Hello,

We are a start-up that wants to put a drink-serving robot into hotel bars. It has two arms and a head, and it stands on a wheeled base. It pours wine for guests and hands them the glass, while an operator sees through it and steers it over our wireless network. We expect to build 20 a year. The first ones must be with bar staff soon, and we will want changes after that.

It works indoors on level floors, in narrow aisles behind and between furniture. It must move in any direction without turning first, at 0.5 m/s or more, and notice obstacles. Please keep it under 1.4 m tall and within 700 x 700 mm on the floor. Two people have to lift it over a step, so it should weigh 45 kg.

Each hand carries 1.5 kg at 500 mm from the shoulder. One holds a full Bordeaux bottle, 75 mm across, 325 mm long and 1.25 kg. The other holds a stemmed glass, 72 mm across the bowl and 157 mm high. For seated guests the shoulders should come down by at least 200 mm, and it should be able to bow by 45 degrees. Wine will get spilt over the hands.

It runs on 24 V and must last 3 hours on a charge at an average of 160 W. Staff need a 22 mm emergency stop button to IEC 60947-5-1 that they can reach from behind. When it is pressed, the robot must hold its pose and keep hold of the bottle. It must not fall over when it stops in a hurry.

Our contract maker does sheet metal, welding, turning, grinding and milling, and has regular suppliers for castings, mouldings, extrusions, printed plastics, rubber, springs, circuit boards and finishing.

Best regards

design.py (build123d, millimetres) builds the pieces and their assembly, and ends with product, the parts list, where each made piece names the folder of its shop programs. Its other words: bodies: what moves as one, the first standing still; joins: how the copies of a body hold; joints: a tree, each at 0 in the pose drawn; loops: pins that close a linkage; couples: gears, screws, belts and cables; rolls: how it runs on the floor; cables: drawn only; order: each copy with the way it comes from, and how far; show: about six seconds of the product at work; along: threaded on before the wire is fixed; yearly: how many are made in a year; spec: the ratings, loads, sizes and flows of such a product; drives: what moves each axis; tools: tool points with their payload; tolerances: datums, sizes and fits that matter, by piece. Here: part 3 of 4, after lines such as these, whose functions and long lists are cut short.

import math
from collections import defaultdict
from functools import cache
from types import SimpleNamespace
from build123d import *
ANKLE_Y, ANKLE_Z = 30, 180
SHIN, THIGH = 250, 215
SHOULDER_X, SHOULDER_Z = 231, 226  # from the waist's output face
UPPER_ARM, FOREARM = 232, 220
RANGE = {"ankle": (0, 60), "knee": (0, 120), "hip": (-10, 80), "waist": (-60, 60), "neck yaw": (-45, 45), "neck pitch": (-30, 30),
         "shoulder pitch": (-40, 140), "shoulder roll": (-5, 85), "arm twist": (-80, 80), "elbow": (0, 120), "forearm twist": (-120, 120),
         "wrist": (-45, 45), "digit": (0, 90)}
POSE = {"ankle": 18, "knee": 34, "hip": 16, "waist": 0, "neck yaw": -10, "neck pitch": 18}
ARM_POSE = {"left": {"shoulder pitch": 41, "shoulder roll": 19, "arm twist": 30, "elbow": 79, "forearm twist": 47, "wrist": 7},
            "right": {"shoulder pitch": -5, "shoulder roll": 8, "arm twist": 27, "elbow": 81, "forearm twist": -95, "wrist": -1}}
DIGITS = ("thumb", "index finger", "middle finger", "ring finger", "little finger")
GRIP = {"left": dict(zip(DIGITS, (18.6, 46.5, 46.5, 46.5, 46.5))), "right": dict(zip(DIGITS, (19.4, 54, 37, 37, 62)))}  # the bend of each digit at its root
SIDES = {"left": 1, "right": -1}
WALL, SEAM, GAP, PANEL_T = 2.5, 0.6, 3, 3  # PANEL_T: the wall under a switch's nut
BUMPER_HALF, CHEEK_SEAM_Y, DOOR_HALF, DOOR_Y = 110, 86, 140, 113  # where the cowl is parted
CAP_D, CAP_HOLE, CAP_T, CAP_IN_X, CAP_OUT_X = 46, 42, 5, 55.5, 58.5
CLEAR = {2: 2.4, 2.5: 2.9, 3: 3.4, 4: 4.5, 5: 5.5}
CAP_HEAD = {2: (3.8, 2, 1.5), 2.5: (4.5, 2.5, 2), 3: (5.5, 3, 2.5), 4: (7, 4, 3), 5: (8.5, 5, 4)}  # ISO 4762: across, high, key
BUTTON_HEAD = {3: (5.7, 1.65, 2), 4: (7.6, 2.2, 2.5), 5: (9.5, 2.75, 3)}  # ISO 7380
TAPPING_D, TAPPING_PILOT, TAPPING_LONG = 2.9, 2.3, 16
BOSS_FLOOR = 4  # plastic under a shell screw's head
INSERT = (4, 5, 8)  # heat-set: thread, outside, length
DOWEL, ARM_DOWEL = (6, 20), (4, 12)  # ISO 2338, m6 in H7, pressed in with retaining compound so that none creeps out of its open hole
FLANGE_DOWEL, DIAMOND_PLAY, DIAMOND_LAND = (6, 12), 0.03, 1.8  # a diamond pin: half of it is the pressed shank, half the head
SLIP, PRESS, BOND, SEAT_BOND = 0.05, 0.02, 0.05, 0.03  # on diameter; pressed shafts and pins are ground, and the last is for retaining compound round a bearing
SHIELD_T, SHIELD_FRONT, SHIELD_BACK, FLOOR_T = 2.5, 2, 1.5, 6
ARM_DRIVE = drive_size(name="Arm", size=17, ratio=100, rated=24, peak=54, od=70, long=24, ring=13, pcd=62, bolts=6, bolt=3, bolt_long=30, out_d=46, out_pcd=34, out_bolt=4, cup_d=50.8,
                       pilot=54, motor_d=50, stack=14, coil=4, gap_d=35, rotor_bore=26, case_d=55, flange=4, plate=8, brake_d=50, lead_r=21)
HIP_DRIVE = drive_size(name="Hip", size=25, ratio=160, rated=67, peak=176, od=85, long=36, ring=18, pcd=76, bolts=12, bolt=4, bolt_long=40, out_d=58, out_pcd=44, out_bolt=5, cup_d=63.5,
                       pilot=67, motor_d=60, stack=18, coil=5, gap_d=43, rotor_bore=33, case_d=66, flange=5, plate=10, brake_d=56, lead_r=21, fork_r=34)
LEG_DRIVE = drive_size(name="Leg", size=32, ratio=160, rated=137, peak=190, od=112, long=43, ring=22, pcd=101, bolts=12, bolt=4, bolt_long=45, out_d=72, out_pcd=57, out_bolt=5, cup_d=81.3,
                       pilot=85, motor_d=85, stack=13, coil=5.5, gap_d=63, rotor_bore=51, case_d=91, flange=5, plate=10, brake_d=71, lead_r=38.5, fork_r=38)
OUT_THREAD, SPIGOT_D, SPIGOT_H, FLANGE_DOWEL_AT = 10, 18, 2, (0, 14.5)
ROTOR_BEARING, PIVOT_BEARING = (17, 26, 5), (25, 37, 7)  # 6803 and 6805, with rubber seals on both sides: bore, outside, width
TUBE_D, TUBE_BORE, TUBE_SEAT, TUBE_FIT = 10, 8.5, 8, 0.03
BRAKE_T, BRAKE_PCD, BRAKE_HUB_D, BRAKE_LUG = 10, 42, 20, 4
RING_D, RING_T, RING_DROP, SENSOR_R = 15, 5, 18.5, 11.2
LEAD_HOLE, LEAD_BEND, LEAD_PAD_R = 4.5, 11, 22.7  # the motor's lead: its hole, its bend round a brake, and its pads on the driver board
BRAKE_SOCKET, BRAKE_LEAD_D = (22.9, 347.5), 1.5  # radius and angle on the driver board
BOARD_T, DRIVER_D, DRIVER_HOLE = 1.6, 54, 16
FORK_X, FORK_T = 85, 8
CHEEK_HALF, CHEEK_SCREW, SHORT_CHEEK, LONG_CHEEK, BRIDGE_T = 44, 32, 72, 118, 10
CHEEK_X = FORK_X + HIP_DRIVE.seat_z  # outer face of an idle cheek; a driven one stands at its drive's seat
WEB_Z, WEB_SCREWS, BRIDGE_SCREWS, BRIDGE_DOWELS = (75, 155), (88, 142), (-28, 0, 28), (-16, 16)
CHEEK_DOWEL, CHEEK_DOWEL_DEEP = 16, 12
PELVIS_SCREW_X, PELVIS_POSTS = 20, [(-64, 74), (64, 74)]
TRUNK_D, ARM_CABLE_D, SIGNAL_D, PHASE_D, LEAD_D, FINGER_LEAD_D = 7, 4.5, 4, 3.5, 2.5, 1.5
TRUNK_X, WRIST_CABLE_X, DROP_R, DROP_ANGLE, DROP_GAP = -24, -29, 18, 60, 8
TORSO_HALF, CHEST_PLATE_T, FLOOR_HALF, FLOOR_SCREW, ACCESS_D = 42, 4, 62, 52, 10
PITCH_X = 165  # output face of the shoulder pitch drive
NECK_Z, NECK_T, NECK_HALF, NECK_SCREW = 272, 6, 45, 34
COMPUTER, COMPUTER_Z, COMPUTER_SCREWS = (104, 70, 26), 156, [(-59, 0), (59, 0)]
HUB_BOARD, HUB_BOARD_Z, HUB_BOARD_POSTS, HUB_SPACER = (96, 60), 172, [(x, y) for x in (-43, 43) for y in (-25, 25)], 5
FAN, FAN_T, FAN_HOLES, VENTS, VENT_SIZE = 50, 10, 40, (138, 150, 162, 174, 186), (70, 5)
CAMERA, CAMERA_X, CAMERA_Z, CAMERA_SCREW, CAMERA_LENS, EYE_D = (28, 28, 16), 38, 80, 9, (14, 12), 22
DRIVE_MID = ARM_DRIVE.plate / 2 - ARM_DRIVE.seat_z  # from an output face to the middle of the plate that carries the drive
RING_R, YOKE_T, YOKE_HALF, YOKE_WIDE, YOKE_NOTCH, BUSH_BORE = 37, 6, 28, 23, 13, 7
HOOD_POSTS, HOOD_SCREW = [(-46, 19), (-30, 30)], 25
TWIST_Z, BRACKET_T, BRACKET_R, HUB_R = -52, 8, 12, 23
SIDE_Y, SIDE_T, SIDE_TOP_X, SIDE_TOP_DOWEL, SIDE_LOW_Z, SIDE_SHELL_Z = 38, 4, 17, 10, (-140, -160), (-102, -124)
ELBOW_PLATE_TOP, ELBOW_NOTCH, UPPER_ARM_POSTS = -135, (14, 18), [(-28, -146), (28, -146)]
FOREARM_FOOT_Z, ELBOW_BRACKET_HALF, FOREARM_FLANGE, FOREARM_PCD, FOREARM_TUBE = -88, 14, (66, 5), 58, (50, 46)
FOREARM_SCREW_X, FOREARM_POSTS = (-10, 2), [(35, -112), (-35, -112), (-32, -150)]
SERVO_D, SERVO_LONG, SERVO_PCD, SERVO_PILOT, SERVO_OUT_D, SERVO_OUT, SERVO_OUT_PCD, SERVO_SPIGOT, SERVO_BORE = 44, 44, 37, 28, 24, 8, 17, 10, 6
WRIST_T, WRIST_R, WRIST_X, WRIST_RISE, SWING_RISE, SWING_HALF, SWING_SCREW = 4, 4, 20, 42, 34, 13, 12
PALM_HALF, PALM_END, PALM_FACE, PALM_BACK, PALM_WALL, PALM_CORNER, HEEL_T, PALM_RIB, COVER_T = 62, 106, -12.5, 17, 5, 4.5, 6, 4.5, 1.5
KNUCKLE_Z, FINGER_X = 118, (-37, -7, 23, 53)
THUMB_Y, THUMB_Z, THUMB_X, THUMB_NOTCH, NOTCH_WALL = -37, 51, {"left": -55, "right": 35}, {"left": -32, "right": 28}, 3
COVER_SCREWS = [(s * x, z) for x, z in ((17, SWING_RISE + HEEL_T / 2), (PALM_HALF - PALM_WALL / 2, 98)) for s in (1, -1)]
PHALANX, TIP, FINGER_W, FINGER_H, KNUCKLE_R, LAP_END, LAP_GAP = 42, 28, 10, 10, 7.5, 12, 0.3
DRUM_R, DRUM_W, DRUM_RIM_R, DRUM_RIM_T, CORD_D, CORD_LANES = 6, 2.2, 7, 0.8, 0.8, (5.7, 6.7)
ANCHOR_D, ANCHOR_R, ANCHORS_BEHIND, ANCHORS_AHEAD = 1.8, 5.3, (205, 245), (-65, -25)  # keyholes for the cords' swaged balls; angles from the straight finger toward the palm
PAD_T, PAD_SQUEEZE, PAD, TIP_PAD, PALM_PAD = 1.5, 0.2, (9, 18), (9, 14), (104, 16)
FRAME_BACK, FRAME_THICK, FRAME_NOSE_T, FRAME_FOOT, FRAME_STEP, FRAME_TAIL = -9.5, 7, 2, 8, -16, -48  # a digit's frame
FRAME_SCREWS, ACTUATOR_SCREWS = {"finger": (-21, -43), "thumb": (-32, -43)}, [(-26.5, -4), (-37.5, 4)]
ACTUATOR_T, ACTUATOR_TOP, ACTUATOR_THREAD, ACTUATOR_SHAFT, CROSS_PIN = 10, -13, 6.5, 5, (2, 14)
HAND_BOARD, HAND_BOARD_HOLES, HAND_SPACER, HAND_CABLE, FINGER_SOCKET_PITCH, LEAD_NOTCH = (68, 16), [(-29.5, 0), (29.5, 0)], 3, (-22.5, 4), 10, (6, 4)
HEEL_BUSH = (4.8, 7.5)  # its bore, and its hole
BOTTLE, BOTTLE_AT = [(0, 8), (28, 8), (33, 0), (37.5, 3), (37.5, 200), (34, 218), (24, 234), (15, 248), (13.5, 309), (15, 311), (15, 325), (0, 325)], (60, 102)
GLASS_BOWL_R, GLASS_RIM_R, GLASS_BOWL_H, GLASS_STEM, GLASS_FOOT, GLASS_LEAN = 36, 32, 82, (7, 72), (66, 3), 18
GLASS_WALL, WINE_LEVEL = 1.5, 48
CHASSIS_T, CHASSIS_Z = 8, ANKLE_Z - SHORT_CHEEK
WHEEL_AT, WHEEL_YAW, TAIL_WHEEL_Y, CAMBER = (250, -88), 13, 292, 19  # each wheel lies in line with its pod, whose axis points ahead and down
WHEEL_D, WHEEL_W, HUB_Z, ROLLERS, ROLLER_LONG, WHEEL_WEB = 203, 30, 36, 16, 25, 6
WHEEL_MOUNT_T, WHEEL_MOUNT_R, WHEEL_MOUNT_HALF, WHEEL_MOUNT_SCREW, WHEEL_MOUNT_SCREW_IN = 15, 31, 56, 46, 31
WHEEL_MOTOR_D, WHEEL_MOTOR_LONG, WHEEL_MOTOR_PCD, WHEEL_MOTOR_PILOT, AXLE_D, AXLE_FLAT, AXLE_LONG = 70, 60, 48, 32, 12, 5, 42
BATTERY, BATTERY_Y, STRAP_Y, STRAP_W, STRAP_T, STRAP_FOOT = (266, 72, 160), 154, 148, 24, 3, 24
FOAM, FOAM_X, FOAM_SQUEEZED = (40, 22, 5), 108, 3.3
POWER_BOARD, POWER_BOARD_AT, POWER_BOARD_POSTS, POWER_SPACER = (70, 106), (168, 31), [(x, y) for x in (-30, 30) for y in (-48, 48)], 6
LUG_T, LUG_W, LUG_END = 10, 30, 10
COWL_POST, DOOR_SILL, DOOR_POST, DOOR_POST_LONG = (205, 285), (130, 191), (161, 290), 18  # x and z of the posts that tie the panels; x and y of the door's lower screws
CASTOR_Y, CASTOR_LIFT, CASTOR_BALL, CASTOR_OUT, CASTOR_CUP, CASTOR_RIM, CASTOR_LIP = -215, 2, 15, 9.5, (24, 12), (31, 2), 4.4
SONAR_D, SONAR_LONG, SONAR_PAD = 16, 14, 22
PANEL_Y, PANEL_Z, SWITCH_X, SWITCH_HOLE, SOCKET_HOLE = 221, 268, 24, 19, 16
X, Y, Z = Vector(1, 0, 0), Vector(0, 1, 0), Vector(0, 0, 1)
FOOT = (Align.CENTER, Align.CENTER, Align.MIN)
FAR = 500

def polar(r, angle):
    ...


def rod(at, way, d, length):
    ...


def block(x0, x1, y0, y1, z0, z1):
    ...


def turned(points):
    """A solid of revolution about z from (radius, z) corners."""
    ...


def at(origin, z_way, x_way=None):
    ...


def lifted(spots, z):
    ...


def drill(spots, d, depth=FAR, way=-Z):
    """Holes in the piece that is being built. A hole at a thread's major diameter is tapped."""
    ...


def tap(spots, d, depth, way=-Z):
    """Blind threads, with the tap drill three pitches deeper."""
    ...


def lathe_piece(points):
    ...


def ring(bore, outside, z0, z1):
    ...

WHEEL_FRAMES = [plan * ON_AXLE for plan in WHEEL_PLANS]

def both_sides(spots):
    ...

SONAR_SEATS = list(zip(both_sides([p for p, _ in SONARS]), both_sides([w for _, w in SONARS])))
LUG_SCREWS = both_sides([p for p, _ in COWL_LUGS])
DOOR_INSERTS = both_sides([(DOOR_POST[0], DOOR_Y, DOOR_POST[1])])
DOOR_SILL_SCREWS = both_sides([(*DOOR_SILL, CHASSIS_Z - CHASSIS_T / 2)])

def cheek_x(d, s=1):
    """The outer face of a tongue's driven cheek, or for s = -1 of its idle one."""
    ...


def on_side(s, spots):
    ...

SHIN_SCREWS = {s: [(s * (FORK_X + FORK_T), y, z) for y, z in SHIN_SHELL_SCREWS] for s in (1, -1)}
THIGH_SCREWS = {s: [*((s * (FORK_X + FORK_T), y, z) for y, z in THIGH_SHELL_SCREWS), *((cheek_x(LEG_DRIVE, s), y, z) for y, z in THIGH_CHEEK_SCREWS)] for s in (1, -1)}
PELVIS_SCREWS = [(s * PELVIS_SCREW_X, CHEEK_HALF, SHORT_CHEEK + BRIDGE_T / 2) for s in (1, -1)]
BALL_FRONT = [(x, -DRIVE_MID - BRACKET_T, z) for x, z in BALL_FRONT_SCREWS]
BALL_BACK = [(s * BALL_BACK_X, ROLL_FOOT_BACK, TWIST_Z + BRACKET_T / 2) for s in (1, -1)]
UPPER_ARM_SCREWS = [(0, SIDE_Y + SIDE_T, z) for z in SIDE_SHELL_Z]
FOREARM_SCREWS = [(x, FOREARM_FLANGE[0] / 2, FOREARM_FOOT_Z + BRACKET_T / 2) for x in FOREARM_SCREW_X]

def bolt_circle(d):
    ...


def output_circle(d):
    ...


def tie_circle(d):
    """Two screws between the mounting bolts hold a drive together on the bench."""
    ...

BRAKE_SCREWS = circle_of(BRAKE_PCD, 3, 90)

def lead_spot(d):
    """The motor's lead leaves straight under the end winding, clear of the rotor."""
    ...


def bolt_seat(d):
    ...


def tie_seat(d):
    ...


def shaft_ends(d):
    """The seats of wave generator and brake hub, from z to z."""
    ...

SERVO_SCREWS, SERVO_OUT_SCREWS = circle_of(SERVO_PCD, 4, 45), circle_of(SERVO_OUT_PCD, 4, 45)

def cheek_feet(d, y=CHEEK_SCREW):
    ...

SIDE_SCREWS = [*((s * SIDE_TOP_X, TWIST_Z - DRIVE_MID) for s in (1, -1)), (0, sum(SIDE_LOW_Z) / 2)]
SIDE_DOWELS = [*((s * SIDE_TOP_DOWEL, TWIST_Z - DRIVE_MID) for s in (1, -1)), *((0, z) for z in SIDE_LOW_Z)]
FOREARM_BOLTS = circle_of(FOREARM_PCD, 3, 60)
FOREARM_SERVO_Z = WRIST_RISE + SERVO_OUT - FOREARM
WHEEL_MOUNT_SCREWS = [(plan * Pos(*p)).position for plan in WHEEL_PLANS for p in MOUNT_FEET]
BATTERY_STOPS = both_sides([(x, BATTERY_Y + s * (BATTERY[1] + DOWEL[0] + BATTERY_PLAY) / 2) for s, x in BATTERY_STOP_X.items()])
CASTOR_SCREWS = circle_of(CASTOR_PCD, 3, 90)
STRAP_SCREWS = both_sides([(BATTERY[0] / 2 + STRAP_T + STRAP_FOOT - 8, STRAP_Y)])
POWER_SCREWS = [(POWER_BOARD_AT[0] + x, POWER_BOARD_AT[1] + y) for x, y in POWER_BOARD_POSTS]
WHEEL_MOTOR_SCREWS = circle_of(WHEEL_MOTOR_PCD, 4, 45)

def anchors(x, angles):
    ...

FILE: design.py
def make_digit_frame():
    """Stands beside a digit and carries its actuator. The first drum stands fast on its nose, and bears the actuator's shaft."""
    top, nose = FRAME_BACK + FRAME_THICK, FRAME_BACK + FRAME_NOSE_T
    with BuildPart() as frame:
        with BuildSketch(Plane.XY.offset(FRAME_BACK)) as outline:
            Rectangle(-FRAME_TAIL, 2 * FRAME_FOOT, align=(Align.MAX, Align.CENTER))
            Circle(FRAME_FOOT)
            fillet(outline.vertices().group_by(Axis.X)[0], 2)
        extrude(amount=FRAME_THICK)
        add(block(FRAME_STEP, FAR, -FAR, FAR, nose, FAR), mode=Mode.SUBTRACT)
        add(rod((0, 0, nose), Z, 2 * DRUM_R, DRUM_W))
        drill([(0, 0, top)], ACTUATOR_SHAFT)
        drill(lifted(anchors(0, ANCHORS_BEHIND), top), ANCHOR_D)
        drill(lifted(ACTUATOR_SCREWS, top), CLEAR[2.5])
        drill([(x, FRAME_FOOT, FRAME_MID) for x in set(sum(FRAME_SCREWS.values(), ()))], CLEAR[3], way=-Y)
    return frame.part


def make_actuator_case():
    """A slim servo with its output in its nose; it lies against the frame's back."""
    r = KNUCKLE_R
    with BuildPart() as case:
        with BuildSketch(Plane.XY.offset(FRAME_BACK)):
            Circle(r)
            Polygon((0, r), (FRAME_TAIL, r), (FRAME_TAIL, ACTUATOR_TOP), (FRAME_STEP, ACTUATOR_TOP), (0, -r), align=None)
        extrude(amount=-ACTUATOR_T)
        drill([(0, 0, FRAME_BACK)], ACTUATOR_SHAFT + SLIP, ACTUATOR_T - 2)
        drill(lifted(ACTUATOR_SCREWS, FRAME_BACK), 2.5, ACTUATOR_THREAD)
    return case.part


def make_actuator_shaft():
    r, low, high = (ACTUATOR_SHAFT - SLIP) / 2, FRAME_BACK - ACTUATOR_T + 2 + SLIP, FINGER_W / 2
    with BuildPart() as shaft:
        add(turned([(0, low), (r, low), (r, high - 0.4), (r - 0.4, high), (0, high)]))
        drill([(0, -KNUCKLE_R, 0)], CROSS_PIN[0], way=Y)
    return shaft.part


PALM_FLOOR, HEEL_Z, RIB_Z = -FRAME_FOOT, SWING_RISE + HEEL_T, THUMB_Z + FRAME_FOOT
FRAME_MID, ACTUATOR_MID = FRAME_BACK + FRAME_THICK / 2, FRAME_BACK - ACTUATOR_T / 2


def board_room(side):
    """The closed compartment beside the thumb, between heel and rib: the x of its middle, and its width."""
    near, far = THUMB_NOTCH[side] + SIDES[side] * NOTCH_WALL, SIDES[side] * (PALM_HALF - PALM_WALL)
    return (near + far) / 2, abs(far - near)


def hand_board_screws(side):
    return [(board_room(side)[0] + x, (HEEL_Z + RIB_Z) / 2) for x, _ in HAND_BOARD_HOLES]


def lead_notches(side):
    """In the rib: the leads' way in to the board, and the thumb's way to join them."""
    return 0, THUMB_X[side] - ACTUATOR_MID


def make_palm(side):
    (middle, wide), back = board_room(side), Plane.XZ.offset(-PALM_BACK)
    with BuildPart() as palm:
        with BuildSketch(back) as outline:
            with Locations((0, SWING_RISE)):
                Rectangle(2 * PALM_HALF, PALM_END - SWING_RISE, align=(Align.CENTER, Align.MIN))
            fillet(outline.vertices().group_by(Axis.Y)[0], 4)
            with Locations((THUMB_NOTCH[side] - SIDES[side] * PALM_HALF / 2, RIB_Z)):
                RectangleRounded(PALM_HALF, PALM_HALF, PALM_CORNER, align=(Align.CENTER, Align.MAX), mode=Mode.SUBTRACT)
        extrude(amount=PALM_BACK - PALM_FACE)
        with BuildSketch(back):
            with Locations((0, RIB_Z + PALM_RIB)):
                RectangleRounded(2 * (PALM_HALF - PALM_WALL), FAR, PALM_CORNER, align=(Align.CENTER, Align.MIN))
            with Locations((middle, HEEL_Z)):
                RectangleRounded(wide, RIB_Z - HEEL_Z, PALM_CORNER, align=(Align.CENTER, Align.MIN))
        extrude(amount=PALM_BACK - PALM_FLOOR, mode=Mode.SUBTRACT)
        add([block(x - LEAD_NOTCH[0] / 2, x + LEAD_NOTCH[0] / 2, PALM_BACK - LEAD_NOTCH[1], PALM_BACK, RIB_Z - 1, RIB_Z + PALM_RIB + 1) for x in lead_notches(side)], mode=Mode.SUBTRACT)
        drill([(x + FRAME_MID, PALM_FLOOR, KNUCKLE_Z + z) for x in FINGER_X for z in FRAME_SCREWS["finger"]], 3, way=-Y)
        drill([(x, PALM_FLOOR, z) for x, z in hand_board_screws(side)], 3, way=-Y)
        drill([(THUMB_X[side] - FRAME_MID, THUMB_Y - z, RIB_Z) for z in FRAME_SCREWS["thumb"]], 3, PALM_RIB, Z)
        drill([(s * SWING_SCREW, 0, HEEL_Z) for s in (1, -1)], 4, HEEL_T)
        drill([(*HAND_CABLE, SWING_RISE)], HEEL_BUSH[1], HEEL_T + PALM_CORNER, Z)
        tap([(x, PALM_BACK, z) for x, z in COVER_SCREWS], 2.5, 6, -Y)
    return palm.part


def make_hand_cover():
    """Bedded in silicone, as the leads are in their notch, it shuts the board's compartment against spilt drink."""
    with BuildPart() as cover:
        with BuildSketch():
            with Locations((0, SWING_RISE)):
                RectangleRounded(2 * PALM_HALF, PALM_END + 4 - SWING_RISE, 4, align=(Align.CENTER, Align.MIN))
            with Locations(*COVER_SCREWS):
                Circle(CLEAR[2.5] / 2, mode=Mode.SUBTRACT)
        extrude(amount=COVER_T)
    return cover.part


# ================================================================ Other bought parts, by their outsides
def make_screw(kind, d, long):
    with BuildPart() as screw:
        across, top, key = {"Cap": CAP_HEAD.get(d), "Button": BUTTON_HEAD.get(d), "Tapping": (5.5, 2.4, 2)}[kind]
        r, deep = across / 2, 0.55 * top
        head = [(r, 0), (r, top), (0, top)] if kind == "Cap" else [(r, 0), (r, 0.3 * top), (0.65 * r, top), (0, top)]
        add(turned([(0, -long), (d / 2 - 0.3, -long), (d / 2, 0.3 - long), (d / 2, 0), *head]))
        with BuildSketch(Plane.XY.offset(top)):
            RegularPolygon(key / 2, 6, major_radius=False)
        extrude(amount=-deep, mode=Mode.SUBTRACT)
    return screw.part


def make_dowel(d, long):
    return lathe_piece([(0, 0), (0.4 * d, 0), (d / 2, 0.1 * d), (d / 2, long - 0.1 * d), (0.4 * d, long), (0, long)])


def make_diamond_pin():
    """Its two lands, along x, clock a link on its flange; it is relieved toward the spigot, which centres the link."""
    (d, long), land = FLANGE_DOWEL, DIAMOND_LAND / 2
    r, head = d / 2, (d - DIAMOND_PLAY) / 2
    point = land + math.sqrt(head ** 2 - land ** 2) * math.tan(math.radians(30))
    with BuildPart() as pin:
        add(turned([(0, 0), (r - 0.5, 0), (r, 0.5), (r, long / 2), (head, long / 2), (head, long - 0.5), (head - 0.5, long), (0, long)]))
        with BuildSketch(Plane.XY.offset(long / 2)):
            Circle(d)
            Polygon((0, point), polar(point * math.sqrt(3), 180), (0, -point), polar(point * math.sqrt(3), 0), align=None, mode=Mode.SUBTRACT)
        extrude(amount=long / 2, mode=Mode.SUBTRACT)
    return pin.part


def make_wheel_motor():
    r, pilot, bore = WHEEL_MOTOR_D / 2, WHEEL_MOTOR_PILOT / 2 - 0.02, AXLE_D / 2 + 0.05
    with BuildPart() as motor:
        add(turned([(bore, 3), (pilot, 3), (pilot, 0), (r - 4, 0), (r - 4, -22), (r, -24), (r, 3 - WHEEL_MOTOR_LONG), (r - 3, -WHEEL_MOTOR_LONG), (0, -WHEEL_MOTOR_LONG),
                    (0, -20.1), (bore, -20.1)]))
        drill(lifted(WHEEL_MOTOR_SCREWS, 0), 5, 12)
    return motor.part


def axle_end():
    return rod((0, 0, AXLE_LONG), -Z, AXLE_D, AXLE_LONG + 20) - block(AXLE_FLAT, AXLE_D, -AXLE_D, AXLE_D, HUB_Z - WHEEL_W / 2, AXLE_LONG)


def make_wheel_shaft():
    with BuildPart() as shaft:
        add(axle_end())
        drill([(0, 0, AXLE_LONG)], 5, 12)
    return shaft.part


def make_omni_wheel():
    """One row of barrel rollers on a round plate with six holes; the rollers are drawn fast on it."""
    r, fat, half = WHEEL_D / 2, WHEEL_W / 2, ROLLER_LONG / 2
    thin, hub_end = math.sqrt(r * r - half * half) - r + fat, HUB_Z - fat + 1
    with BuildPart() as roller:
        with BuildSketch(Plane.XY):
            Polygon((0, half), (0, -half), (thin, -half), (fat, 0), (thin, half), align=None)
        revolve(axis=Axis.Y)
    with BuildPart() as wheel:
        with BuildSketch(Plane.XY.offset(HUB_Z)):
            Circle(r - fat + 5)
            with PolarLocations(r / 2 - 5, 6):
                Circle(17, mode=Mode.SUBTRACT)
        extrude(amount=WHEEL_WEB / 2, both=True)
        with Locations((0, 0, HUB_Z)):
            with PolarLocations(r - fat, ROLLERS):
                add(roller.part)
        add(rod((0, 0, hub_end), Z, 36, AXLE_LONG + 4 - hub_end))
        add([axle_end(), rod((0, 0, AXLE_LONG), Z, CLEAR[5], WHEEL_W)], mode=Mode.SUBTRACT)
    return wheel.part


def make_castor_housing():
    (cup, up), (rim, t), middle = CASTOR_CUP, CASTOR_RIM, CASTOR_BALL / 2 - CASTOR_OUT
    mouth = math.sqrt(CASTOR_BALL ** 2 / 4 - (middle + CASTOR_LIP) ** 2)
    with BuildPart() as housing:
        Cylinder(cup / 2, up, align=FOOT)
        fillet(housing.edges().group_by(Axis.Z)[-1], cup * 0.12)
        with Locations((0, 0, -t / 2)):
            Cylinder(rim / 2, t)
        with Locations((0, 0, -CASTOR_LIP / 2)):
            Cone(mouth + 0.9, cup / 2 + 0.5, CASTOR_LIP)  # the cover that keeps the ball in
        with Locations((0, 0, middle)):
            Sphere(CASTOR_BALL / 2 + 0.1, mode=Mode.SUBTRACT)
    return housing.part


def make_castor_ball():
    with BuildPart() as ball:
        with Locations((0, 0, CASTOR_BALL / 2 - CASTOR_OUT)):
            Sphere(CASTOR_BALL / 2)
    return ball.part


def make_battery():
    with BuildPart() as battery:
        with BuildSketch():
            RectangleRounded(*BATTERY[:2], 8)
        extrude(amount=BATTERY[2])
    return battery.part


def make_computer():
    width, height, deep = COMPUTER
    with BuildPart() as computer:
        Box(width, height, deep, align=FOOT)
        Box(width + 26, 30, 2, align=FOOT)
        with Locations((0, 0, deep)):
            with GridLocations(8, 1, 12, 1):
                Box(4, height, 8, mode=Mode.SUBTRACT)  # cooling fins
        drill(lifted(COMPUTER_SCREWS, 2), CLEAR[4])
    return computer.part


def make_fan():
    with BuildPart() as fan:
        with BuildSketch():
            RectangleRounded(FAN, FAN, 4)
            Circle(FAN / 2 - 1.5, mode=Mode.SUBTRACT)
            Circle(FAN / 4.5)
            with PolarLocations(FAN / 3, 4):
                Rectangle(FAN / 3.2, 3)
            with GridLocations(FAN_HOLES, FAN_HOLES, 2, 2):
                Circle(CLEAR[3] / 2, mode=Mode.SUBTRACT)
        extrude(amount=FAN_T)
    return fan.part


def make_camera():
    with BuildPart() as camera:
        Box(*CAMERA, align=FOOT)
        add(rod((0, 0, CAMERA[2]), Z, *CAMERA_LENS))
        drill([(s * CAMERA_SCREW, 0, 0) for s in (1, -1)], 3, 7, Z)
    return camera.part


def make_sonar():
    r = SONAR_D / 2
    return lathe_piece([(0, -SONAR_LONG), (r, -SONAR_LONG), (r, 0), (r + 1.5, 0), (r + 1.5, 1), (r - 1, 1.5), (0, 1.5)])


def make_stop_body():
    return lathe_piece([(0, -40), (10, -40), (10, -12), (11, -12), (11, 0), (14.75, 0), (14.75, 11), (0, 11)])


def make_stop_head():
    return lathe_piece([(0, 11), (10, 11), (10, 20), (20, 22), (20, 31), (15, 37), (0, 39)])


def make_main_switch():
    return lathe_piece([(0, -30), (8, -30), (8, -12), (SWITCH_HOLE / 2, -12), (SWITCH_HOLE / 2, 0), (11, 0), (11, 2), (8, 2), (7, 5), (0, 5)])


def make_charging_socket():
    return lathe_piece([(0, -12), (SOCKET_HOLE / 2, -12), (SOCKET_HOLE / 2, 0), (9.5, 0), (9.5, 2), (8, 2), (8, 7), (6.5, 7), (6.5, -4), (0, -4)])


def make_panel_nut(d):
    with BuildPart() as nut:
        with BuildSketch():
            RegularPolygon((d + 3) / 2, 6, major_radius=False)
            Circle(d / 2, mode=Mode.SUBTRACT)
        extrude(amount=3)
    return nut.part


def make_spacer(long):
    return ring(3.2, 6, 0, long)


def make_encoder_ring():
    return ring(TUBE_D, RING_D, 0, RING_T)


def make_insert():
    return ring(*INSERT[:2], -INSERT[2], 0)


def make_wine_bottle():
    """A 750 ml Bordeaux bottle."""
    with BuildPart() as bottle:
        with BuildSketch(Plane.XZ):
            with BuildLine():
                Polyline(*BOTTLE[:5])
                Spline(*BOTTLE[4:8], tangents=((0, 1), (-0.15, 1)))
                Polyline(*BOTTLE[7:], BOTTLE[0])
            make_face()
        revolve(axis=Axis.Z)
    return bottle.part


def bowl(inset, top):
    """The glass's bowl from its lowest point at z = 0, up to a height."""
    r = GLASS_BOWL_R - inset
    with BuildPart() as cup:
        with BuildSketch(Plane.XZ):
            with BuildLine():
                CenterArc((0, GLASS_BOWL_R), r, -90, 90)
                TangentArc((r, GLASS_BOWL_R), (GLASS_RIM_R - inset, GLASS_BOWL_H), tangent=(0, 1))
                Polyline((GLASS_RIM_R - inset, GLASS_BOWL_H), (0, GLASS_BOWL_H), (0, inset))
            make_face()
        revolve(axis=Axis.Z)
        add(block(-FAR, FAR, -FAR, FAR, top, FAR), mode=Mode.SUBTRACT)
    return cup.part


def make_wine_glass():
    (stem, long), (foot, t) = GLASS_STEM, GLASS_FOOT
    with BuildPart() as glass:
        add(bowl(0, GLASS_BOWL_H + 1))
        add(turned([(0, -long - t), (foot / 2, -long - t), (foot / 2, -long - 1), (stem, -long + 3), (stem / 2, -long + 9), (stem / 2, 1), (0, 1)]))
        add(bowl(GLASS_WALL, GLASS_BOWL_H + 1), mode=Mode.SUBTRACT)
    return glass.part


def make_wine():
    return bowl(GLASS_WALL, WINE_LEVEL)


# ================================================================ Where each copy goes, what it moves with, and in which order it is fitted
PLACES, BODIES, SCREWS = defaultdict(list), defaultdict(list, base=[]), {}
JOINS, JOINTS, LOOPS, COUPLES, DRIVES, CABLES, TOOLS, GROUPS = [], [], [], [], [], [], [], []
FRAMES = {}
FLIP = Rot(180, 0, 0)
DOWELS = {"Dowel": DOWEL, "Arm dowel": ARM_DOWEL, "Cross pin": CROSS_PIN}


def spot_in(frame, p=(0, 0, 0)):
    return [round(v, 4) for v in (frame * Pos(*p)).position]


def way_in(frame, way):
    return [round(v, 6) for v in (frame * Pos(*way)).position - frame.position]


def copy_of(piece, body, place):
    PLACES[piece].append(place)
    BODIES[body].append(f"{piece}-{len(PLACES[piece])}")
    return BODIES[body][-1]


def join(a, b, how):
    JOINS.append([a, b, how])


def hinge(name, on, moves, frame, axis, limits=None, angle=0):
    JOINTS.append({"name": name, "type": "hinge", "on": on, "moves": moves, "at": spot_in(frame), "axis": way_in(frame, axis),
                   **({"range": [v - angle for v in limits]} if limits else {})})


def run(body, frame, *stops):
    return [[body, spot_in(frame, p), way_in(frame, Vector(way).normalized())] for p, way in stops]


def cable(d, *runs, finish="black rubber"):
    CABLES.append({"d": d, "finish": finish, "through": sum(runs, [])})


def drop_lead(body, face, gap=DROP_GAP):
    """From the harness, a gap behind that face, to the driver's socket on it; its cores are as thick as the harness's."""
    end = Vector(*polar(DROP_R, DROP_ANGLE), -ARM_CABLE_D / 2)
    cable(ARM_CABLE_D, run(body, face, ((0, 0, -gap), end + Z * gap), (tuple(end), end + Z * gap)))

class Bench:
    """The steps of one sub-assembly. Places and ways are given in the frame of the link that is being built."""

    def __init__(self, name, body, frame):
        self.name, self.body, self.frame, self.steps = name, body, frame, []

    def move_to(self, body, frame):
        self.body, self.frame = body, frame

    def copy(self, piece, place=Pos(), body=None):
        return copy_of(piece, body or self.body, self.frame * place)

    def step(self, copies, way=None, travel=None):
        self.steps.append({"put": copies, **({"from": way_in(self.frame, way), "travel": travel} if way else {})})
        return copies

    def put(self, piece, place=Pos(), way=None, travel=40, body=None):
        return self.step([self.copy(piece, place, body)], way, travel)[0]

    def take(self, other, way=None, travel=None):
        GROUPS.append({"group": other.name, "steps": other.steps})
        self.step(["@" + other.name], way, travel)

    def screw(self, kind, d, long, heads, way, place=Pos(), sunk=0):
        """Screws whose heads bear at the points given and face that way."""
        piece = f"Tapping screw {d}x{long}" if kind == "Tapping" else f"{kind} screw M{d}x{long} with thread lock"
        SCREWS[piece] = (kind, d, long)
        self.step([self.copy(piece, place * at(p, way)) for p in heads], way_in(place, way), long + sunk + 2)

    def dowels(self, piece, ends, way, into, body=None):
        """Dowels that are pressed in from that way, until their outer ends lie at the points given."""
        for dowel in self.step([self.copy(piece, at(p, -way), body) for p in ends], way, DOWELS[piece][1] + 2):
            join(dowel, into, "press")

    def shell_screws(self, d, long, seats, way):
        self.screw("Button", d, long, [Vector(p) + way * BOSS_FLOOR for p in seats], way, sunk=60)

    def close(self, name, d, long, seats, posts, side=1, travel=130, rise=0):
        """A back shell on the frame."""
        self.put(f"{name} back", way=(Z * rise + Y).normalized(), travel=travel)
        self.shell_screws(d, long, on_side(side, seats), Y)
        self.put(f"{name} front", way=(Z * rise - Y).normalized(), travel=travel)
        self.screw("Tapping", TAPPING_D, TAPPING_LONG, [(side * x, BOSS_FLOOR, z) for x, z in posts], Y, sunk=90)


def fit_bearing(bench, name, place, way, inner_body, travel):
    return bench.step([bench.copy(f"{name} outer ring", place), bench.copy(f"{name} inner ring", place, inner_body)], way, travel)


def fit_drive(bench, joint, d, place, moves, output, axis, limits, angle, speed, rides=False):
    """Builds a joint drive aside and bolts it into its plate. place clocks the housing with that plate, output the flange with the other link.
    A drive that rides stands on its own output and moves with the joint."""
    n, on, rotor = d.name, bench.body, f"{joint} rotor"
    unit = Bench(f"{joint} drive", on, bench.frame * place)
    housing = unit.put(f"{n} motor housing")
    rear = fit_bearing(unit, "Rotor bearing", Pos(0, 0, d.floor_z - ROTOR_BEARING[2]), Z, rotor, 50)
    stator, _ = unit.step([unit.copy(f"{n} stator stack"), unit.copy(f"{n} stator windings")], Z, 40)
    shaft = unit.put(f"{n} rotor shaft", way=Z, travel=60, body=rotor)
    bush = unit.put("Tube bush", Pos(0, 0, shaft_ends(d)[1][0]), -Z, 15, rotor)
    magnets = unit.put(f"{n} rotor magnets", way=Z, travel=45, body=rotor)
    front = fit_bearing(unit, "Rotor bearing", Pos(0, 0, d.case_z - SHIELD_BACK), Z, rotor, 20)
    shield = unit.put(f"{n} bearing shield", way=Z, travel=20)
    wave = unit.put(f"{n} wave generator", way=Z, travel=10, body=rotor)  # it and the brake are pressed on while an anvil reaches the shaft's other end
    _, disc = unit.step([unit.copy(f"{n} brake body", Pos(0, 0, d.back_z)), unit.copy(f"{n} brake disc", Pos(0, 0, d.back_z), rotor)], -Z, 20)
    reducer = Bench(f"{joint} reducer", on, unit.frame)  # its pin is pressed in while an anvil can stand in the open cup
    cup, flange = copy_of(f"{n} flexspline", moves, output), copy_of(f"{n} output flange", moves, output)
    reducer.step([reducer.copy(f"{n} output bearing ring"), reducer.copy(f"{n} circular spline"), cup, flange])
    dowel, = reducer.step([copy_of("Flange dowel", moves, output * Pos(*FLANGE_DOWEL_AT, -FLANGE_DOWEL[1] / 2))], Z, 10)
    unit.take(reducer, Z, 20)
    unit.screw("Cap", d.bolt, d.tie_long, lifted(tie_circle(d), tie_seat(d)), Z, sunk=16)
    tube = unit.put(f"{n} cable tube", way=-Z, travel=90, body=moves)
    output_ring = unit.put("Output encoder ring", Pos(0, 0, d.back_z - RING_DROP), -Z, 10, moves)
    board_z = d.back_z - BRAKE_T - BRAKE_LUG
    unit.put("Joint driver board", Pos(0, 0, board_z) * Rot(0, 180, 0), -Z, 10)
    unit.screw("Cap", 2.5, 20, lifted(BRAKE_SCREWS, board_z - BOARD_T), -Z)
    bench.take(unit, way_in(place, Z), 25 - d.back_z)
    bench.screw("Cap", d.bolt, d.bolt_long, lifted(bolt_circle(d), bolt_seat(d)), Z, place, sunk=12)
    for pair in ((stator, housing), (magnets, shaft), (tube, flange), (output_ring, tube), (rear[0], housing), (front[0], shield)):
        join(*pair, "glue")
    for pair in ((wave, shaft), (disc, shaft), (front[1], shaft), (bush, shaft), (dowel, flange)):
        join(*pair, "press")
    hinge(joint, *((moves, on) if rides else (on, moves)), unit.frame, Z * axis, limits, angle)
    hinge(rotor, on, rotor, unit.frame, Z * (-axis if rides else axis))
    COUPLES.append({"follows": rotor, "drive": joint, "ratio": -d.ratio, "between": [wave, cup], "unit": True})
    DRIVES.append({"joint": joint, "by": [stator, magnets], "rated": d.rated, "peak": d.peak, "speed": speed, "brake": True})
    lead, lying = lead_spot(d), board_z - BOARD_T - PHASE_D / 2
    round_brake = [((*lead, lying + LEAD_BEND), -Z), ((0, LEAD_BEND - d.lead_r, lying), Y), ((0, -LEAD_PAD_R, lying), Y)]
    cable(PHASE_D, run(on, unit.frame, ((*lead, d.floor_z + 1), -Z), *([((*lead, board_z), -Z)] if d.lead_in_brake else round_brake)))
    out = Vector(*polar(1, 180 - BRAKE_SOCKET[1]))
    coil, bow, socket = out * d.brake_d / 2 + Z * (d.back_z - 7), out * (d.brake_d / 2 + 6) + Z * (d.back_z - 12), out * (BRAKE_SOCKET[0] + 2) + Z * (board_z - BOARD_T - 1.5)
    cable(BRAKE_LEAD_D, run(on, unit.frame, (tuple(coil), out), (tuple(bow), -Z), (tuple(socket), -out)))
    drop_lead(on, unit.frame * Pos(0, 0, board_z - BOARD_T), FORK_X + board_z - BOARD_T - TRUNK_X if joint in ("ankle", "knee", "hip") else DROP_GAP)


def output_screws(bench, d, place, grip, sunk=0):
    bench.screw("Button", d.out_bolt, 12 if grip < 8 else 16, lifted(output_circle(d), grip), Z, place, sunk)


def fit_servo(bench, joint, place, wall, moves, output, axis, limits, angle, travel):
    parts = bench.step([bench.copy("Servo case", place), copy_of("Servo output", moves, output)], way_in(place, -Z), travel)
    bench.screw("Button", 3, wall + 6, lifted(SERVO_SCREWS, wall), Z, place)
    hinge(joint, bench.body, moves, bench.frame * place, Z * axis, limits, angle)
    DRIVES.append({"joint": joint, "by": parts, "rated": 4, "peak": 8, "speed": 90, "brake": True})
    drop_lead(bench.body, bench.frame * place * Pos(0, 0, -SERVO_LONG), DROP_GAP if "twist" in joint or "yaw" in joint else WRIST_X - SERVO_LONG - WRIST_CABLE_X)


def fit_swing(bench, joint, middle, turned_frame, end, limits, angle):
    """A servo bracket on a servo's output, the second servo in it."""
    bench.move_to(middle, turned_frame)
    FRAMES[middle] = turned_frame
    bench.put("Servo bracket", way=Z, travel=10)
    bench.screw("Button", 3, 10, lifted(SERVO_OUT_SCREWS, WRIST_T), Z)
    face = at((WRIST_X, 0, 0), X, Y)
    fit_servo(bench, joint, Pos(0, 0, WRIST_RISE) * face, WRIST_T, end.body, end.frame * face, 1, limits, angle, 10)
    bench.take(end, X, 10)
    bench.move_to(end.body, end.frame)
    bench.screw("Button", 3, 10, lifted(SERVO_OUT_SCREWS, SERVO_OUT + WRIST_T), Z, face)


def fit_swing_bracket(bench, long):
    bench.put("Swing bracket", Pos(0, 0, SWING_RISE) * FLIP, -Z, 10)
    bench.screw("Button", 4, long, [(s * SWING_SCREW, 0, SWING_RISE - WRIST_T) for s in (1, -1)], -Z)


def side_plane(x):
    """A plate's place across the robot: its x points back, its y up."""
    return Plane.YZ.offset(x).location


def front_plane(y):
    """A plate's place with its underside at y: its y points up, its thickness forward."""
    return Plane.XZ.offset(-y).location


# ---- Hands
def fit_pad(bench, phalanx, tip=False):
    piece, long = ("Tip pad", TIP_PAD[1]) if tip else ("Finger pad", PAD[1])
    join(bench.put(piece, at((LAP_END + long / 2, FINGER_H / 2, 0), Y, Z), Y, 3), phalanx, "glue")


def fit_pin(bench, into, body):
    """Its shoulder stops on the face of a lap."""
    join(bench.put("Knuckle pin", at((0, 0, LAP_GAP / 2), -Z), -Z, 22, body), into, "press")


def lay_cords(bodies, frame, bend, side):
    """The pair along one phalanx, from the drum behind it to the drum ahead. They are made to length and go on taut; their balls are left undrawn."""
    r, far, (behind, own, ahead) = DRUM_R + CORD_D / 2, frame * Pos(PHALANX, 0), bodies
    leave = math.degrees(math.acos(2 * r / PHALANX))
    for s, lane, first, last in zip((1, -1), CORD_LANES, ANCHORS_BEHIND, ANCHORS_AHEAD):
        stops = [(behind, frame, first - bend, -s), (own, frame, s * (leave + 40), -s), (own, frame, s * leave, -s),
                 (own, far, s * (leave - 180), s), (own, far, s * (leave - 140), s), (ahead, far, last + bend, s)]
        cable(CORD_D, *(run(body, place, ((*polar(r, angle), side * lane), (*polar(1, angle + 90 * turn), 0))) for body, place, angle, turn in stops), finish="steel")


def build_digit(name, hand, frame, bend, thumb):
    """The actuator turns the root phalanx, and crossed cords curl the rest with it."""
    bench, pieces = Bench(name, hand, frame), ["Thumb tip"] if thumb else ["Middle phalanx", "Finger tip"]
    bodies, frames = [hand] + [f"{name} {k + 1}" for k in range(len(pieces) + 1)], [frame * Rot(0, 0, bend)]
    links = [bench.put("Digit frame")]
    case, shaft = bench.step([bench.copy("Finger actuator"), copy_of("Finger actuator shaft", bodies[1], frames[0])], -Z, 20)
    bench.screw("Cap", 2.5, 12, lifted(ACTUATOR_SCREWS, FRAME_BACK + FRAME_THICK), Z)
    bench.move_to(bodies[1], frames[0])
    links.append(bench.put("Root phalanx", way=Z, travel=15))
    bench.dowels("Cross pin", [(0, -CROSS_PIN[1] / 2, 0)], -Y, links[1])
    join(bench.steps[-1]["put"][0], shaft, "press")
    fit_pad(bench, links[1])
    hinge(name, hand, bodies[1], frame, Z, RANGE["digit"], bend)
    DRIVES.append({"joint": name, "by": [case, shaft], "rated": 0.8, "peak": 1.2, "speed": 90, "brake": False})  # the worm locks itself
    for k, piece in enumerate(pieces):
        knuckle, side = f"{name} knuckle {k + 2}", (-1, 1)[k]
        frames.append(frames[k] * Pos(PHALANX, 0) * Rot(0, 0, bend))
        bench.move_to(bodies[k + 2], frames[-1])
        links.append(bench.put(piece, way=side * Z, travel=15))
        fit_pin(bench, links[2 * k + 1], bodies[2 * k + 1])
        fit_pad(bench, links[-1], tip=piece == pieces[-1])
        hinge(knuckle, bodies[k + 1], bodies[k + 2], frames[-1], Z)
        lay_cords(bodies[k:k + 3], frames[k], bend, side)
        COUPLES.append({"follows": knuckle, "drive": f"{name} knuckle 2" if k else name, "ratio": 1, "cable": True})
    return bench


GRIP_Y = PALM_FACE - PAD_T + PAD_SQUEEZE - BOTTLE[4][0]


def build_hand(side, frame):
    hand = Bench(f"{side} hand", f"{side} hand", frame)
    palm = hand.put(f"{side.title()} palm")
    join(hand.put("Palm pad", at((0, PALM_FACE, PALM_END - PALM_PAD[1] / 2), -Y, X), -Y, 5), palm, "glue")
    join(hand.put("Heel bush", Pos(*HAND_CABLE, SWING_RISE), -Z, 6), palm, "press")
    digits = [("thumb", at((THUMB_X[side], THUMB_Y, THUMB_Z), -X, -Y), -Z)]
    digits += [(name, at((x, 0, KNUCKLE_Z), X, Z), Y) for name, x in zip(DIGITS[1:][::SIDES[side]], FINGER_X)]
    for name, place, way in digits:
        hand.take(build_digit(f"{side} {name}", hand.body, frame * place, GRIP[side][name], name == "thumb"), way, 30)
        hand.screw("Cap", 3, 20, [(x, -FRAME_FOOT, FRAME_MID) for x in FRAME_SCREWS[name.split()[-1]]], -Y, place)
    fit_swing_bracket(hand, 10)
    posts, top = hand_board_screws(side), PALM_FLOOR + HAND_SPACER
    hand.step([hand.copy("Hand board spacer", at((x, PALM_FLOOR, z), Y)) for x, z in posts], Y, 30)
    hand.put("Hand board", at((board_room(side)[0], top, posts[0][1]), Y, X), Y, 25)
    hand.screw("Button", 3, 8, [(x, top + BOARD_T, z) for x, z in posts], Y, sunk=20)
    hand.put("Hand cover", front_plane(PALM_BACK + COVER_T), Y, 10)
    hand.screw("Cap", 2.5, 6, [(x, PALM_BACK + COVER_T, z) for x, z in COVER_SCREWS], Y)
    TOOLS.append({"on": palm, "at": spot_in(frame, (0, GRIP_Y, BOTTLE_AT[1])), "payload_kg": 1.5})
    return hand


# ---- Arms
def arm_frames(side):
    s, q = SIDES[side], ARM_POSE[side]
    shoulder = FRAMES["torso"] * Pos(s * SHOULDER_X, 0, SHOULDER_Z) * Rot(-q["shoulder pitch"], 0, 0)
    ball = shoulder * Rot(0, -s * q["shoulder roll"], 0)
    upper = ball * Rot(0, 0, -s * q["arm twist"])
    fore = upper * Pos(0, 0, -UPPER_ARM) * Rot(-q["elbow"], 0, 0)
    wrist = fore * Pos(0, 0, WRIST_RISE - FOREARM) * FLIP * Rot(0, 0, s * (q["forearm twist"] - 90))
    hand = wrist * Pos(0, 0, WRIST_RISE) * Rot(q["wrist"], 0, 0)
    return {f"{side} {link}": frame for link, frame in zip(ARM_LINKS, (shoulder, ball, upper, fore, wrist, hand))}


ARM_LINKS = ("shoulder", "shoulder ball", "upper arm", "forearm", "wrist", "hand")


def arm_axis(side, joint):
    return RANGE[joint], ARM_POSE[side][joint]


def build_forearm(side):
    s, name, wrist = SIDES[side], f"{side} forearm", FRAMES[f"{side} wrist"]
    arm, clock = Bench(name, name, FRAMES[name]), Rot(0, 0, 90 - 90 * s)
    arm.put("Forearm tube", clock)
    fit_servo(arm, f"{side} forearm twist", Pos(0, 0, FOREARM_SERVO_Z) * FLIP, WRIST_T, f"{side} wrist", wrist * Pos(0, 0, -SERVO_OUT), s, *arm_axis(side, "forearm twist"), 95)
    arm.put("Elbow bracket", clock * Pos(0, 0, FOREARM_FOOT_Z), Z, 10)
    arm.screw("Button", 4, 12, lifted(FOREARM_BOLTS, FOREARM_FOOT_Z - FOREARM_FLANGE[1]), -Z, clock)
    fit_swing(arm, f"{side} wrist", f"{side} wrist", wrist, build_hand(side, FRAMES[f"{side} hand"]), *arm_axis(side, "wrist"))
    arm.move_to(name, FRAMES[name])
    arm.close(f"{side.title()} forearm", 3, 10, FOREARM_SCREWS, FOREARM_POSTS, s, 70)
    return arm


def build_upper_arm(side):
    s, name, ball, d = SIDES[side], f"{side} upper arm", f"{side} shoulder ball", ARM_DRIVE
    arm, top = Bench(name, name, FRAMES[name]), Pos(0, 0, TWIST_Z) * Rot(0, 0, 90)
    twist_plate = arm.put("Twist plate", top * Pos(0, 0, d.seat_z - d.plate))
    fit_drive(arm, f"{side} arm twist", d, top, ball, FRAMES[ball] * Pos(0, 0, TWIST_Z), -s, *arm_axis(side, "arm twist"), 90, rides=True)
    elbow = Bench(f"{side} elbow", name, arm.frame * Pos(0, 0, -UPPER_ARM))
    face = at((s * DRIVE_MID, 0, 0), s * X, Y) * Rot(0, 0, 60 * (s - 1))  # clocked so that the board's supply plug points up the arm
    elbow_plate = elbow.put("Elbow plate", side_plane(-d.plate / 2))
    fit_drive(elbow, f"{side} elbow", d, face, f"{side} forearm", FRAMES[f"{side} forearm"] * at((s * DRIVE_MID, 0, 0), s * X, s * Y), -s, *arm_axis(side, "elbow"), 90)
    arm.put("Arm side plate", front_plane(SIDE_Y + SIDE_T), Y, 10)
    arm.screw("Button", 4, 12, [(x, SIDE_Y + SIDE_T, z) for x, z in SIDE_SCREWS[:2]], Y)
    arm.take(elbow, -Y, 90)
    arm.screw("Button", 4, 12, [(x, SIDE_Y + SIDE_T, z) for x, z in SIDE_SCREWS[2:]], Y)
    arm.put("Arm side plate", front_plane(-SIDE_Y), -Y, 10)
    arm.screw("Button", 4, 12, [(x, -SIDE_Y - SIDE_T, z) for x, z in SIDE_SCREWS], -Y)
    for t in (1, -1):  # they carry the arm's bending moment
        for spots, plate in ((SIDE_DOWELS[:2], twist_plate), (SIDE_DOWELS[2:], elbow_plate)):
            arm.dowels("Arm dowel", [(x, t * (SIDE_Y + SIDE_T), z) for x, z in spots], t * Y, plate)
    arm.close(f"{side.title()} upper arm", 3, 8, UPPER_ARM_SCREWS, UPPER_ARM_POSTS, s, 70)
    join(arm.put("Elbow cap", at((-s * CAP_IN_X, 0, -UPPER_ARM), -s * X), -s * X, 8), f"{side.title()} upper arm back-1", "glue")
    arm.move_to(ball, FRAMES[ball])
    arm.put("Roll bracket", Pos(0, 0, TWIST_Z) * Rot(0, 0, -90), Z, 10)
    output_screws(arm, d, Pos(0, 0, TWIST_Z), BRACKET_T)
    return arm


def fit_arm(robot, side):
    s, Side, d = SIDES[side], side.title(), ARM_DRIVE
    shoulder, ball, _, fore = (f"{side} {link}" for link in ARM_LINKS[:4])
    robot.move_to(shoulder, FRAMES[shoulder])
    yoke = Bench(f"{side} yoke", shoulder, FRAMES[shoulder])
    seat = yoke.put("Shoulder yoke", at((0, 0, 0), -Y, s * X))
    join(yoke.put("Cable bush", at((s * (PITCH_X - SHOULDER_X + SPIGOT_H), 0, 0), s * X), -s * X, 10), seat, "press")
    robot.take(yoke, s * X, 10)
    output_screws(robot, d, at((s * (PITCH_X - SHOULDER_X), 0, 0), s * X, Y), YOKE_T)
    face = at((0, -DRIVE_MID, 0), -Y, X)
    fit_drive(robot, f"{side} shoulder roll", d, face, ball, FRAMES[ball] * face, s, *arm_axis(side, "shoulder roll"), 60)
    robot.take(build_upper_arm(side), -Y, 130)
    robot.move_to(ball, FRAMES[ball])
    output_screws(robot, d, face, BRACKET_T)
    for half, seats, way in (("front", BALL_FRONT, -Y), ("back", BALL_BACK, Y)):
        robot.put(f"{Side} shoulder ball {half}", way=way, travel=60)
        robot.shell_screws(3, 10, seats, way)
    robot.move_to(shoulder, FRAMES[shoulder])
    robot.put(f"{Side} shoulder hood back", way=Y, travel=65)
    robot.put(f"{Side} shoulder hood front", way=-Y, travel=65)
    robot.screw("Tapping", TAPPING_D, HOOD_SCREW, [(s * x, d.plate / 2 + BOSS_FLOOR, z) for x, z in HOOD_POSTS], Y, sunk=50)
    robot.move_to(fore, FRAMES[fore])
    robot.take(build_forearm(side), s * X, 130)
    output_screws(robot, d, at((s * DRIVE_MID, 0, 0), s * X, Y), BRACKET_T, 20)
    join(robot.put("Elbow cap", at((s * CAP_OUT_X, 0, 0), s * X), s * X, 8), f"{Side} forearm back-1", "glue")


# ---- Column, torso and head
FRAMES["base"] = Pos()
FRAMES["shin"] = Pos(0, ANKLE_Y, ANKLE_Z) * Rot(POSE["ankle"], 0, 0)
FRAMES["thigh"] = FRAMES["shin"] * Pos(0, 0, SHIN) * Rot(-POSE["knee"], 0, 0)
FRAMES["pelvis"] = FRAMES["thigh"] * Pos(0, 0, THIGH) * Rot(POSE["hip"], 0, 0)
FRAMES["torso"] = FRAMES["pelvis"] * Pos(0, 0, SHORT_CHEEK + BRIDGE_T) * Rot(0, 0, POSE["waist"])
FRAMES["neck"] = FRAMES["torso"] * Pos(0, 0, NECK_Z + SERVO_OUT) * Rot(0, 0, POSE["neck yaw"])
FRAMES["head"] = FRAMES["neck"] * Pos(0, 0, WRIST_RISE) * Rot(POSE["neck pitch"], 0, 0)
FRAMES.update(arm_frames("left") | arm_frames("right"))
FORK_FACES = [at((s * FORK_X, 0, 0), s * X, Y) for s in (1, -1)]


def fit_tongue(bench, joint, d, cheek, fork, fork_frame, axis, speed, upper):
    """Two cheeks on the deck that the bench holds: the drive in one, the pivot's bearing in the other. Dowels keep their bores in line."""
    driven, idle = (Bench(f"{joint} {kind} cheek", bench.body, bench.frame) for kind in ("driven", "idle"))
    size, height = ("Long", LONG_CHEEK) if joint == "knee" else ("Short", SHORT_CHEEK)
    pins = lifted(cheek_feet(d, CHEEK_DOWEL), height - CHEEK_DOWEL_DEEP + DOWEL[1])
    driven.dowels("Dowel", pins[:2], Z, driven.put(cheek, side_plane(cheek_x(d) - d.plate)))
    fit_drive(driven, joint, d, FORK_FACES[0], fork, fork_frame * FORK_FACES[0], axis, RANGE[joint], POSE[joint], speed, rides=upper)
    seat = idle.put(f"{size} idle cheek", side_plane(-CHEEK_X))
    idle.dowels("Dowel", pins[2:], Z, seat)
    join(fit_bearing(idle, "Pivot bearing", side_plane(-CHEEK_X), -X, fork, 10)[0], seat, "glue")
    for unit in (driven, idle):
        bench.take(unit, -Z, 20)
    bench.screw("Cap", 5, 20 if upper else 16, lifted(cheek_feet(d), height + (BRIDGE_T if upper else CHASSIS_T)), Z, sunk=40)


def fit_stub(bench, d, fork, fork_frame):
    bench.move_to(fork, fork_frame)
    bench.put(f"{d.name} pivot stub", FORK_FACES[1], -X, 70)


def build_base():
    base = Bench("base frame", "base", Pos())
    chassis = base.put("Chassis", Pos(0, 0, CHASSIS_Z - CHASSIS_T))
    base.dowels("Dowel", lifted(BATTERY_STOPS, CHASSIS_Z - CHASSIS_T + DOWEL[1]), Z, chassis)
    castor = Bench("castor", "base", Pos(0, CASTOR_Y, CASTOR_LIFT + CASTOR_OUT))
    post, middle = castor.put("Castor post"), Pos(0, 0, CASTOR_BALL / 2 - CASTOR_OUT)
    join(castor.step([castor.copy("Ball castor housing"), castor.copy("Ball castor ball", body="castor ball")], -Z, 20)[0], post, "press")
    hinge("castor ball", "base", "castor ball", castor.frame * middle, Y)
    base.take(castor, -Z, 10)
    base.screw("Button", 5, 16, [(x, CASTOR_Y + y, CHASSIS_Z) for x, y in CASTOR_SCREWS], Z)
    for k, frame in enumerate(WHEEL_FRAMES, 1):
        name = f"wheel {k}"
        unit = Bench(name, "base", frame)
        unit.put("Wheel mount")
        motor = unit.step([unit.copy("Wheel motor"), unit.copy("Wheel motor shaft", body=name)], -Z, 50)
        unit.screw("Button", 5, 25, lifted(WHEEL_MOTOR_SCREWS, WHEEL_MOUNT_T), Z)
        base.take(unit, -Z, 70)
        base.screw("Button", 5, 16, [(p.X, p.Y, CHASSIS_Z) for p in WHEEL_MOUNT_SCREWS[2 * k - 2:2 * k]], Z)
        base.move_to(name, unit.frame)
        base.put("Omni wheel", way=Z)
        base.screw("Button", 5, 12, [(0, 0, AXLE_LONG + 4)], Z)
        base.move_to("base", Pos())
        hinge(name, "base", name, unit.frame, Z)
        DRIVES.append({"joint": name, "by": motor, "rated": 7, "peak": 15, "speed": 340, "brake": True})
    base.move_to("base", Pos(0, ANKLE_Y, ANKLE_Z) * FLIP)
    fit_tongue(base, "ankle", LEG_DRIVE, "Ankle driven cheek", "shin", FRAMES["shin"], 1, 20, False)
    fit_stub(base, LEG_DRIVE, "shin", FRAMES["shin"])
    return base


def build_column():
    """From the waist down: each link's fork closes on the tongue above it."""
    d, knee, hip = HIP_DRIVE, FRAMES["shin"] * Pos(0, 0, SHIN), FRAMES["thigh"] * Pos(0, 0, THIGH)
    column = Bench("column", "torso", FRAMES["torso"])
    column.put("Torso floor", Pos(0, 0, -d.seat_z))
    fit_drive(column, "waist", d, FLIP, "pelvis", FRAMES["pelvis"] * Pos(0, 0, SHORT_CHEEK + BRIDGE_T) * Rot(0, 180, 0), -1, RANGE["waist"], POSE["waist"], 45, rides=True)
    column.move_to("pelvis", FRAMES["pelvis"])
    column.put("Pelvis deck", Pos(0, 0, SHORT_CHEEK), -Z, 10)
    output_screws(column, d, Pos(0, 0, SHORT_CHEEK + BRIDGE_T) * FLIP, BRIDGE_T)
    fit_tongue(column, "hip", HIP_DRIVE, "Short driven cheek", "thigh", hip, 1, 20, True)
    fit_stub(column, HIP_DRIVE, "thigh", hip)
    column.move_to("thigh", FRAMES["thigh"])
    for face, x in zip(FORK_FACES, (FORK_X, -FORK_X - FORK_T)):
        column.put("Thigh plate", side_plane(x), way_in(face, Z), 10)
        output_screws(column, HIP_DRIVE, Pos(0, 0, THIGH) * face, FORK_T)
    core = Bench("thigh core", "thigh", FRAMES["thigh"])
    bridge = core.put("Thigh bridge", Pos(0, 0, LONG_CHEEK))
    fit_tongue(core, "knee", LEG_DRIVE, "Long driven cheek", "shin", knee, -1, 40, True)
    column.take(core, -Z, 30)
    for s in (1, -1):
        column.screw("Button", 5, 16, [(s * (FORK_X + FORK_T), y, LONG_CHEEK + BRIDGE_T / 2) for y in BRIDGE_SCREWS], s * X)
        column.dowels("Dowel", [(s * (FORK_X + FORK_T), y, LONG_CHEEK + BRIDGE_T / 2) for y in BRIDGE_DOWELS], s * X, bridge)
    column.put("Thigh back", way=Y, travel=75)
    column.put("Thigh front", way=-Y, travel=75)
    for s in (1, -1):
        column.shell_screws(4, 12, THIGH_SCREWS[s], s * X)
    column.move_to("pelvis", FRAMES["pelvis"])
    column.close("Pelvis", 4, 12, PELVIS_SCREWS, PELVIS_POSTS, travel=90, rise=0.24)
    fit_stub(column, LEG_DRIVE, "shin", knee)
    column.move_to("shin", FRAMES["shin"])
    column.put("Shin plate", side_plane(-FORK_X - FORK_T), -X, 10)
    output_screws(column, LEG_DRIVE, Pos(0, 0, SHIN) * FORK_FACES[1], FORK_T)
    column.put("Shin web", front_plane(BRIDGE_T / 2), X, 10)
    column.screw("Button", 5, 16, [(-FORK_X - FORK_T, 0, z) for z in WEB_SCREWS], -X)
    return column


def fit_legs(robot):
    robot.move_to("shin", FRAMES["shin"])
    robot.take(build_column(), -X, 10)
    output_screws(robot, LEG_DRIVE, FORK_FACES[1], FORK_T)
    robot.put("Shin plate", side_plane(FORK_X), X, 10)
    for z in (0, SHIN):
        output_screws(robot, LEG_DRIVE, Pos(0, 0, z) * FORK_FACES[0], FORK_T)
    robot.screw("Button", 5, 16, [(FORK_X + FORK_T, 0, z) for z in WEB_SCREWS], X)
    for side, s in SIDES.items():
        robot.put(f"{side.title()} shin shell", way=s * X, travel=150)
        robot.shell_screws(4, 12, SHIN_SCREWS[s], s * X)


def fit_panel_part(bench, pieces, place, d):
    bench.step([bench.copy(piece, place) for piece in pieces], way_in(place, Z), 45)
    bench.put(f"Panel nut M{d}", place * Pos(0, 0, -PANEL_T - 3), way_in(place, -Z), 40)


def build_cover(piece, sonars):
    cover = Bench(piece.lower(), "base", Pos())
    shell = cover.put(piece)
    for spot, facing in (SONAR_SEATS[k] for k in sonars):
        join(cover.put("Ultrasonic sensor", at(spot, facing), facing, 20), shell, "glue")
    if "rear" in piece:
        join(cover.put("Door insert", at(DOOR_INSERTS[piece.startswith("Right")], Y), Y, 10), shell, "press")
    return cover


def fit_cowl(robot):
    robot.move_to("base", Pos())
    robot.step([robot.copy("Power board spacer", Pos(*p, CHASSIS_Z)) for p in POWER_SCREWS], Z, 10)
    robot.put("Power board", Pos(*POWER_BOARD_AT, CHASSIS_Z + POWER_SPACER), Z, 10)
    robot.screw("Button", 3, 12, lifted(POWER_SCREWS, CHASSIS_Z + POWER_SPACER + BOARD_T), Z)
    robot.steps[-1] = {"put": robot.steps[-1]["put"], "path": [[0, 0, 35], [0, 400, 0]]}  # from behind, below the shin's bulge
    wheel_x, wheel_y = polar(1, -WHEEL_YAW)
    covers = [("Bumper", -Y, [0, 1], [0, 1]), ("Left front cowl", (wheel_x, wheel_y, 0), [2, 4], [6, 8]), ("Right front cowl", (-wheel_x, wheel_y, 0), [3, 5], [7, 9]),
              ("Left rear cowl", X, [6, 8], [2]), ("Right rear cowl", -X, [7, 9], [3])]  # with their lugs and sensors
    for piece, way, lugs, sonars in covers:
        robot.take(build_cover(piece, sonars), way, 300)
        robot.screw("Button", 4, 16, lifted([LUG_SCREWS[k] for k in lugs], CHASSIS_Z - CHASSIS_T - LUG_T), -Z)
    robot.screw("Tapping", TAPPING_D, TAPPING_LONG, [(x, CHEEK_SEAM_Y + BOSS_FLOOR, z) for x, z in both_sides([COWL_POST])], Y, sunk=70)
    robot.put("Battery", Pos(0, BATTERY_Y, CHASSIS_Z), Z, 230)  # through the door's opening, as it is changed
    strap = Bench("strap", "base", Pos(0, STRAP_Y, CHASSIS_Z))
    hoop = strap.put("Battery strap", Rot(0, 0, 90))
    for s in (1, -1):
        join(strap.put("Battery pad", Pos(s * FOAM_X, 0, BATTERY[2] + FOAM_SQUEEZED) * FLIP, -Z, 10), hoop, "glue")
    robot.take(strap, Z, 230)
    robot.screw("Button", 4, 10, lifted(STRAP_SCREWS, CHASSIS_Z + STRAP_T), Z)
    door = build_cover("Battery door", [4, 5])
    fit_panel_part(door, ["Main switch"], at((SWITCH_X, PANEL_Y, PANEL_Z), Y), SWITCH_HOLE)
    fit_panel_part(door, ["Charging socket"], at((-SWITCH_X, PANEL_Y, PANEL_Z), Y), SOCKET_HOLE)
    robot.take(door, Y, 300)
    robot.shell_screws(4, 12, DOOR_SILL_SCREWS + DOOR_INSERTS, Y)


HUB_FACE = -TORSO_HALF - CHEST_PLATE_T - HUB_SPACER - BOARD_T
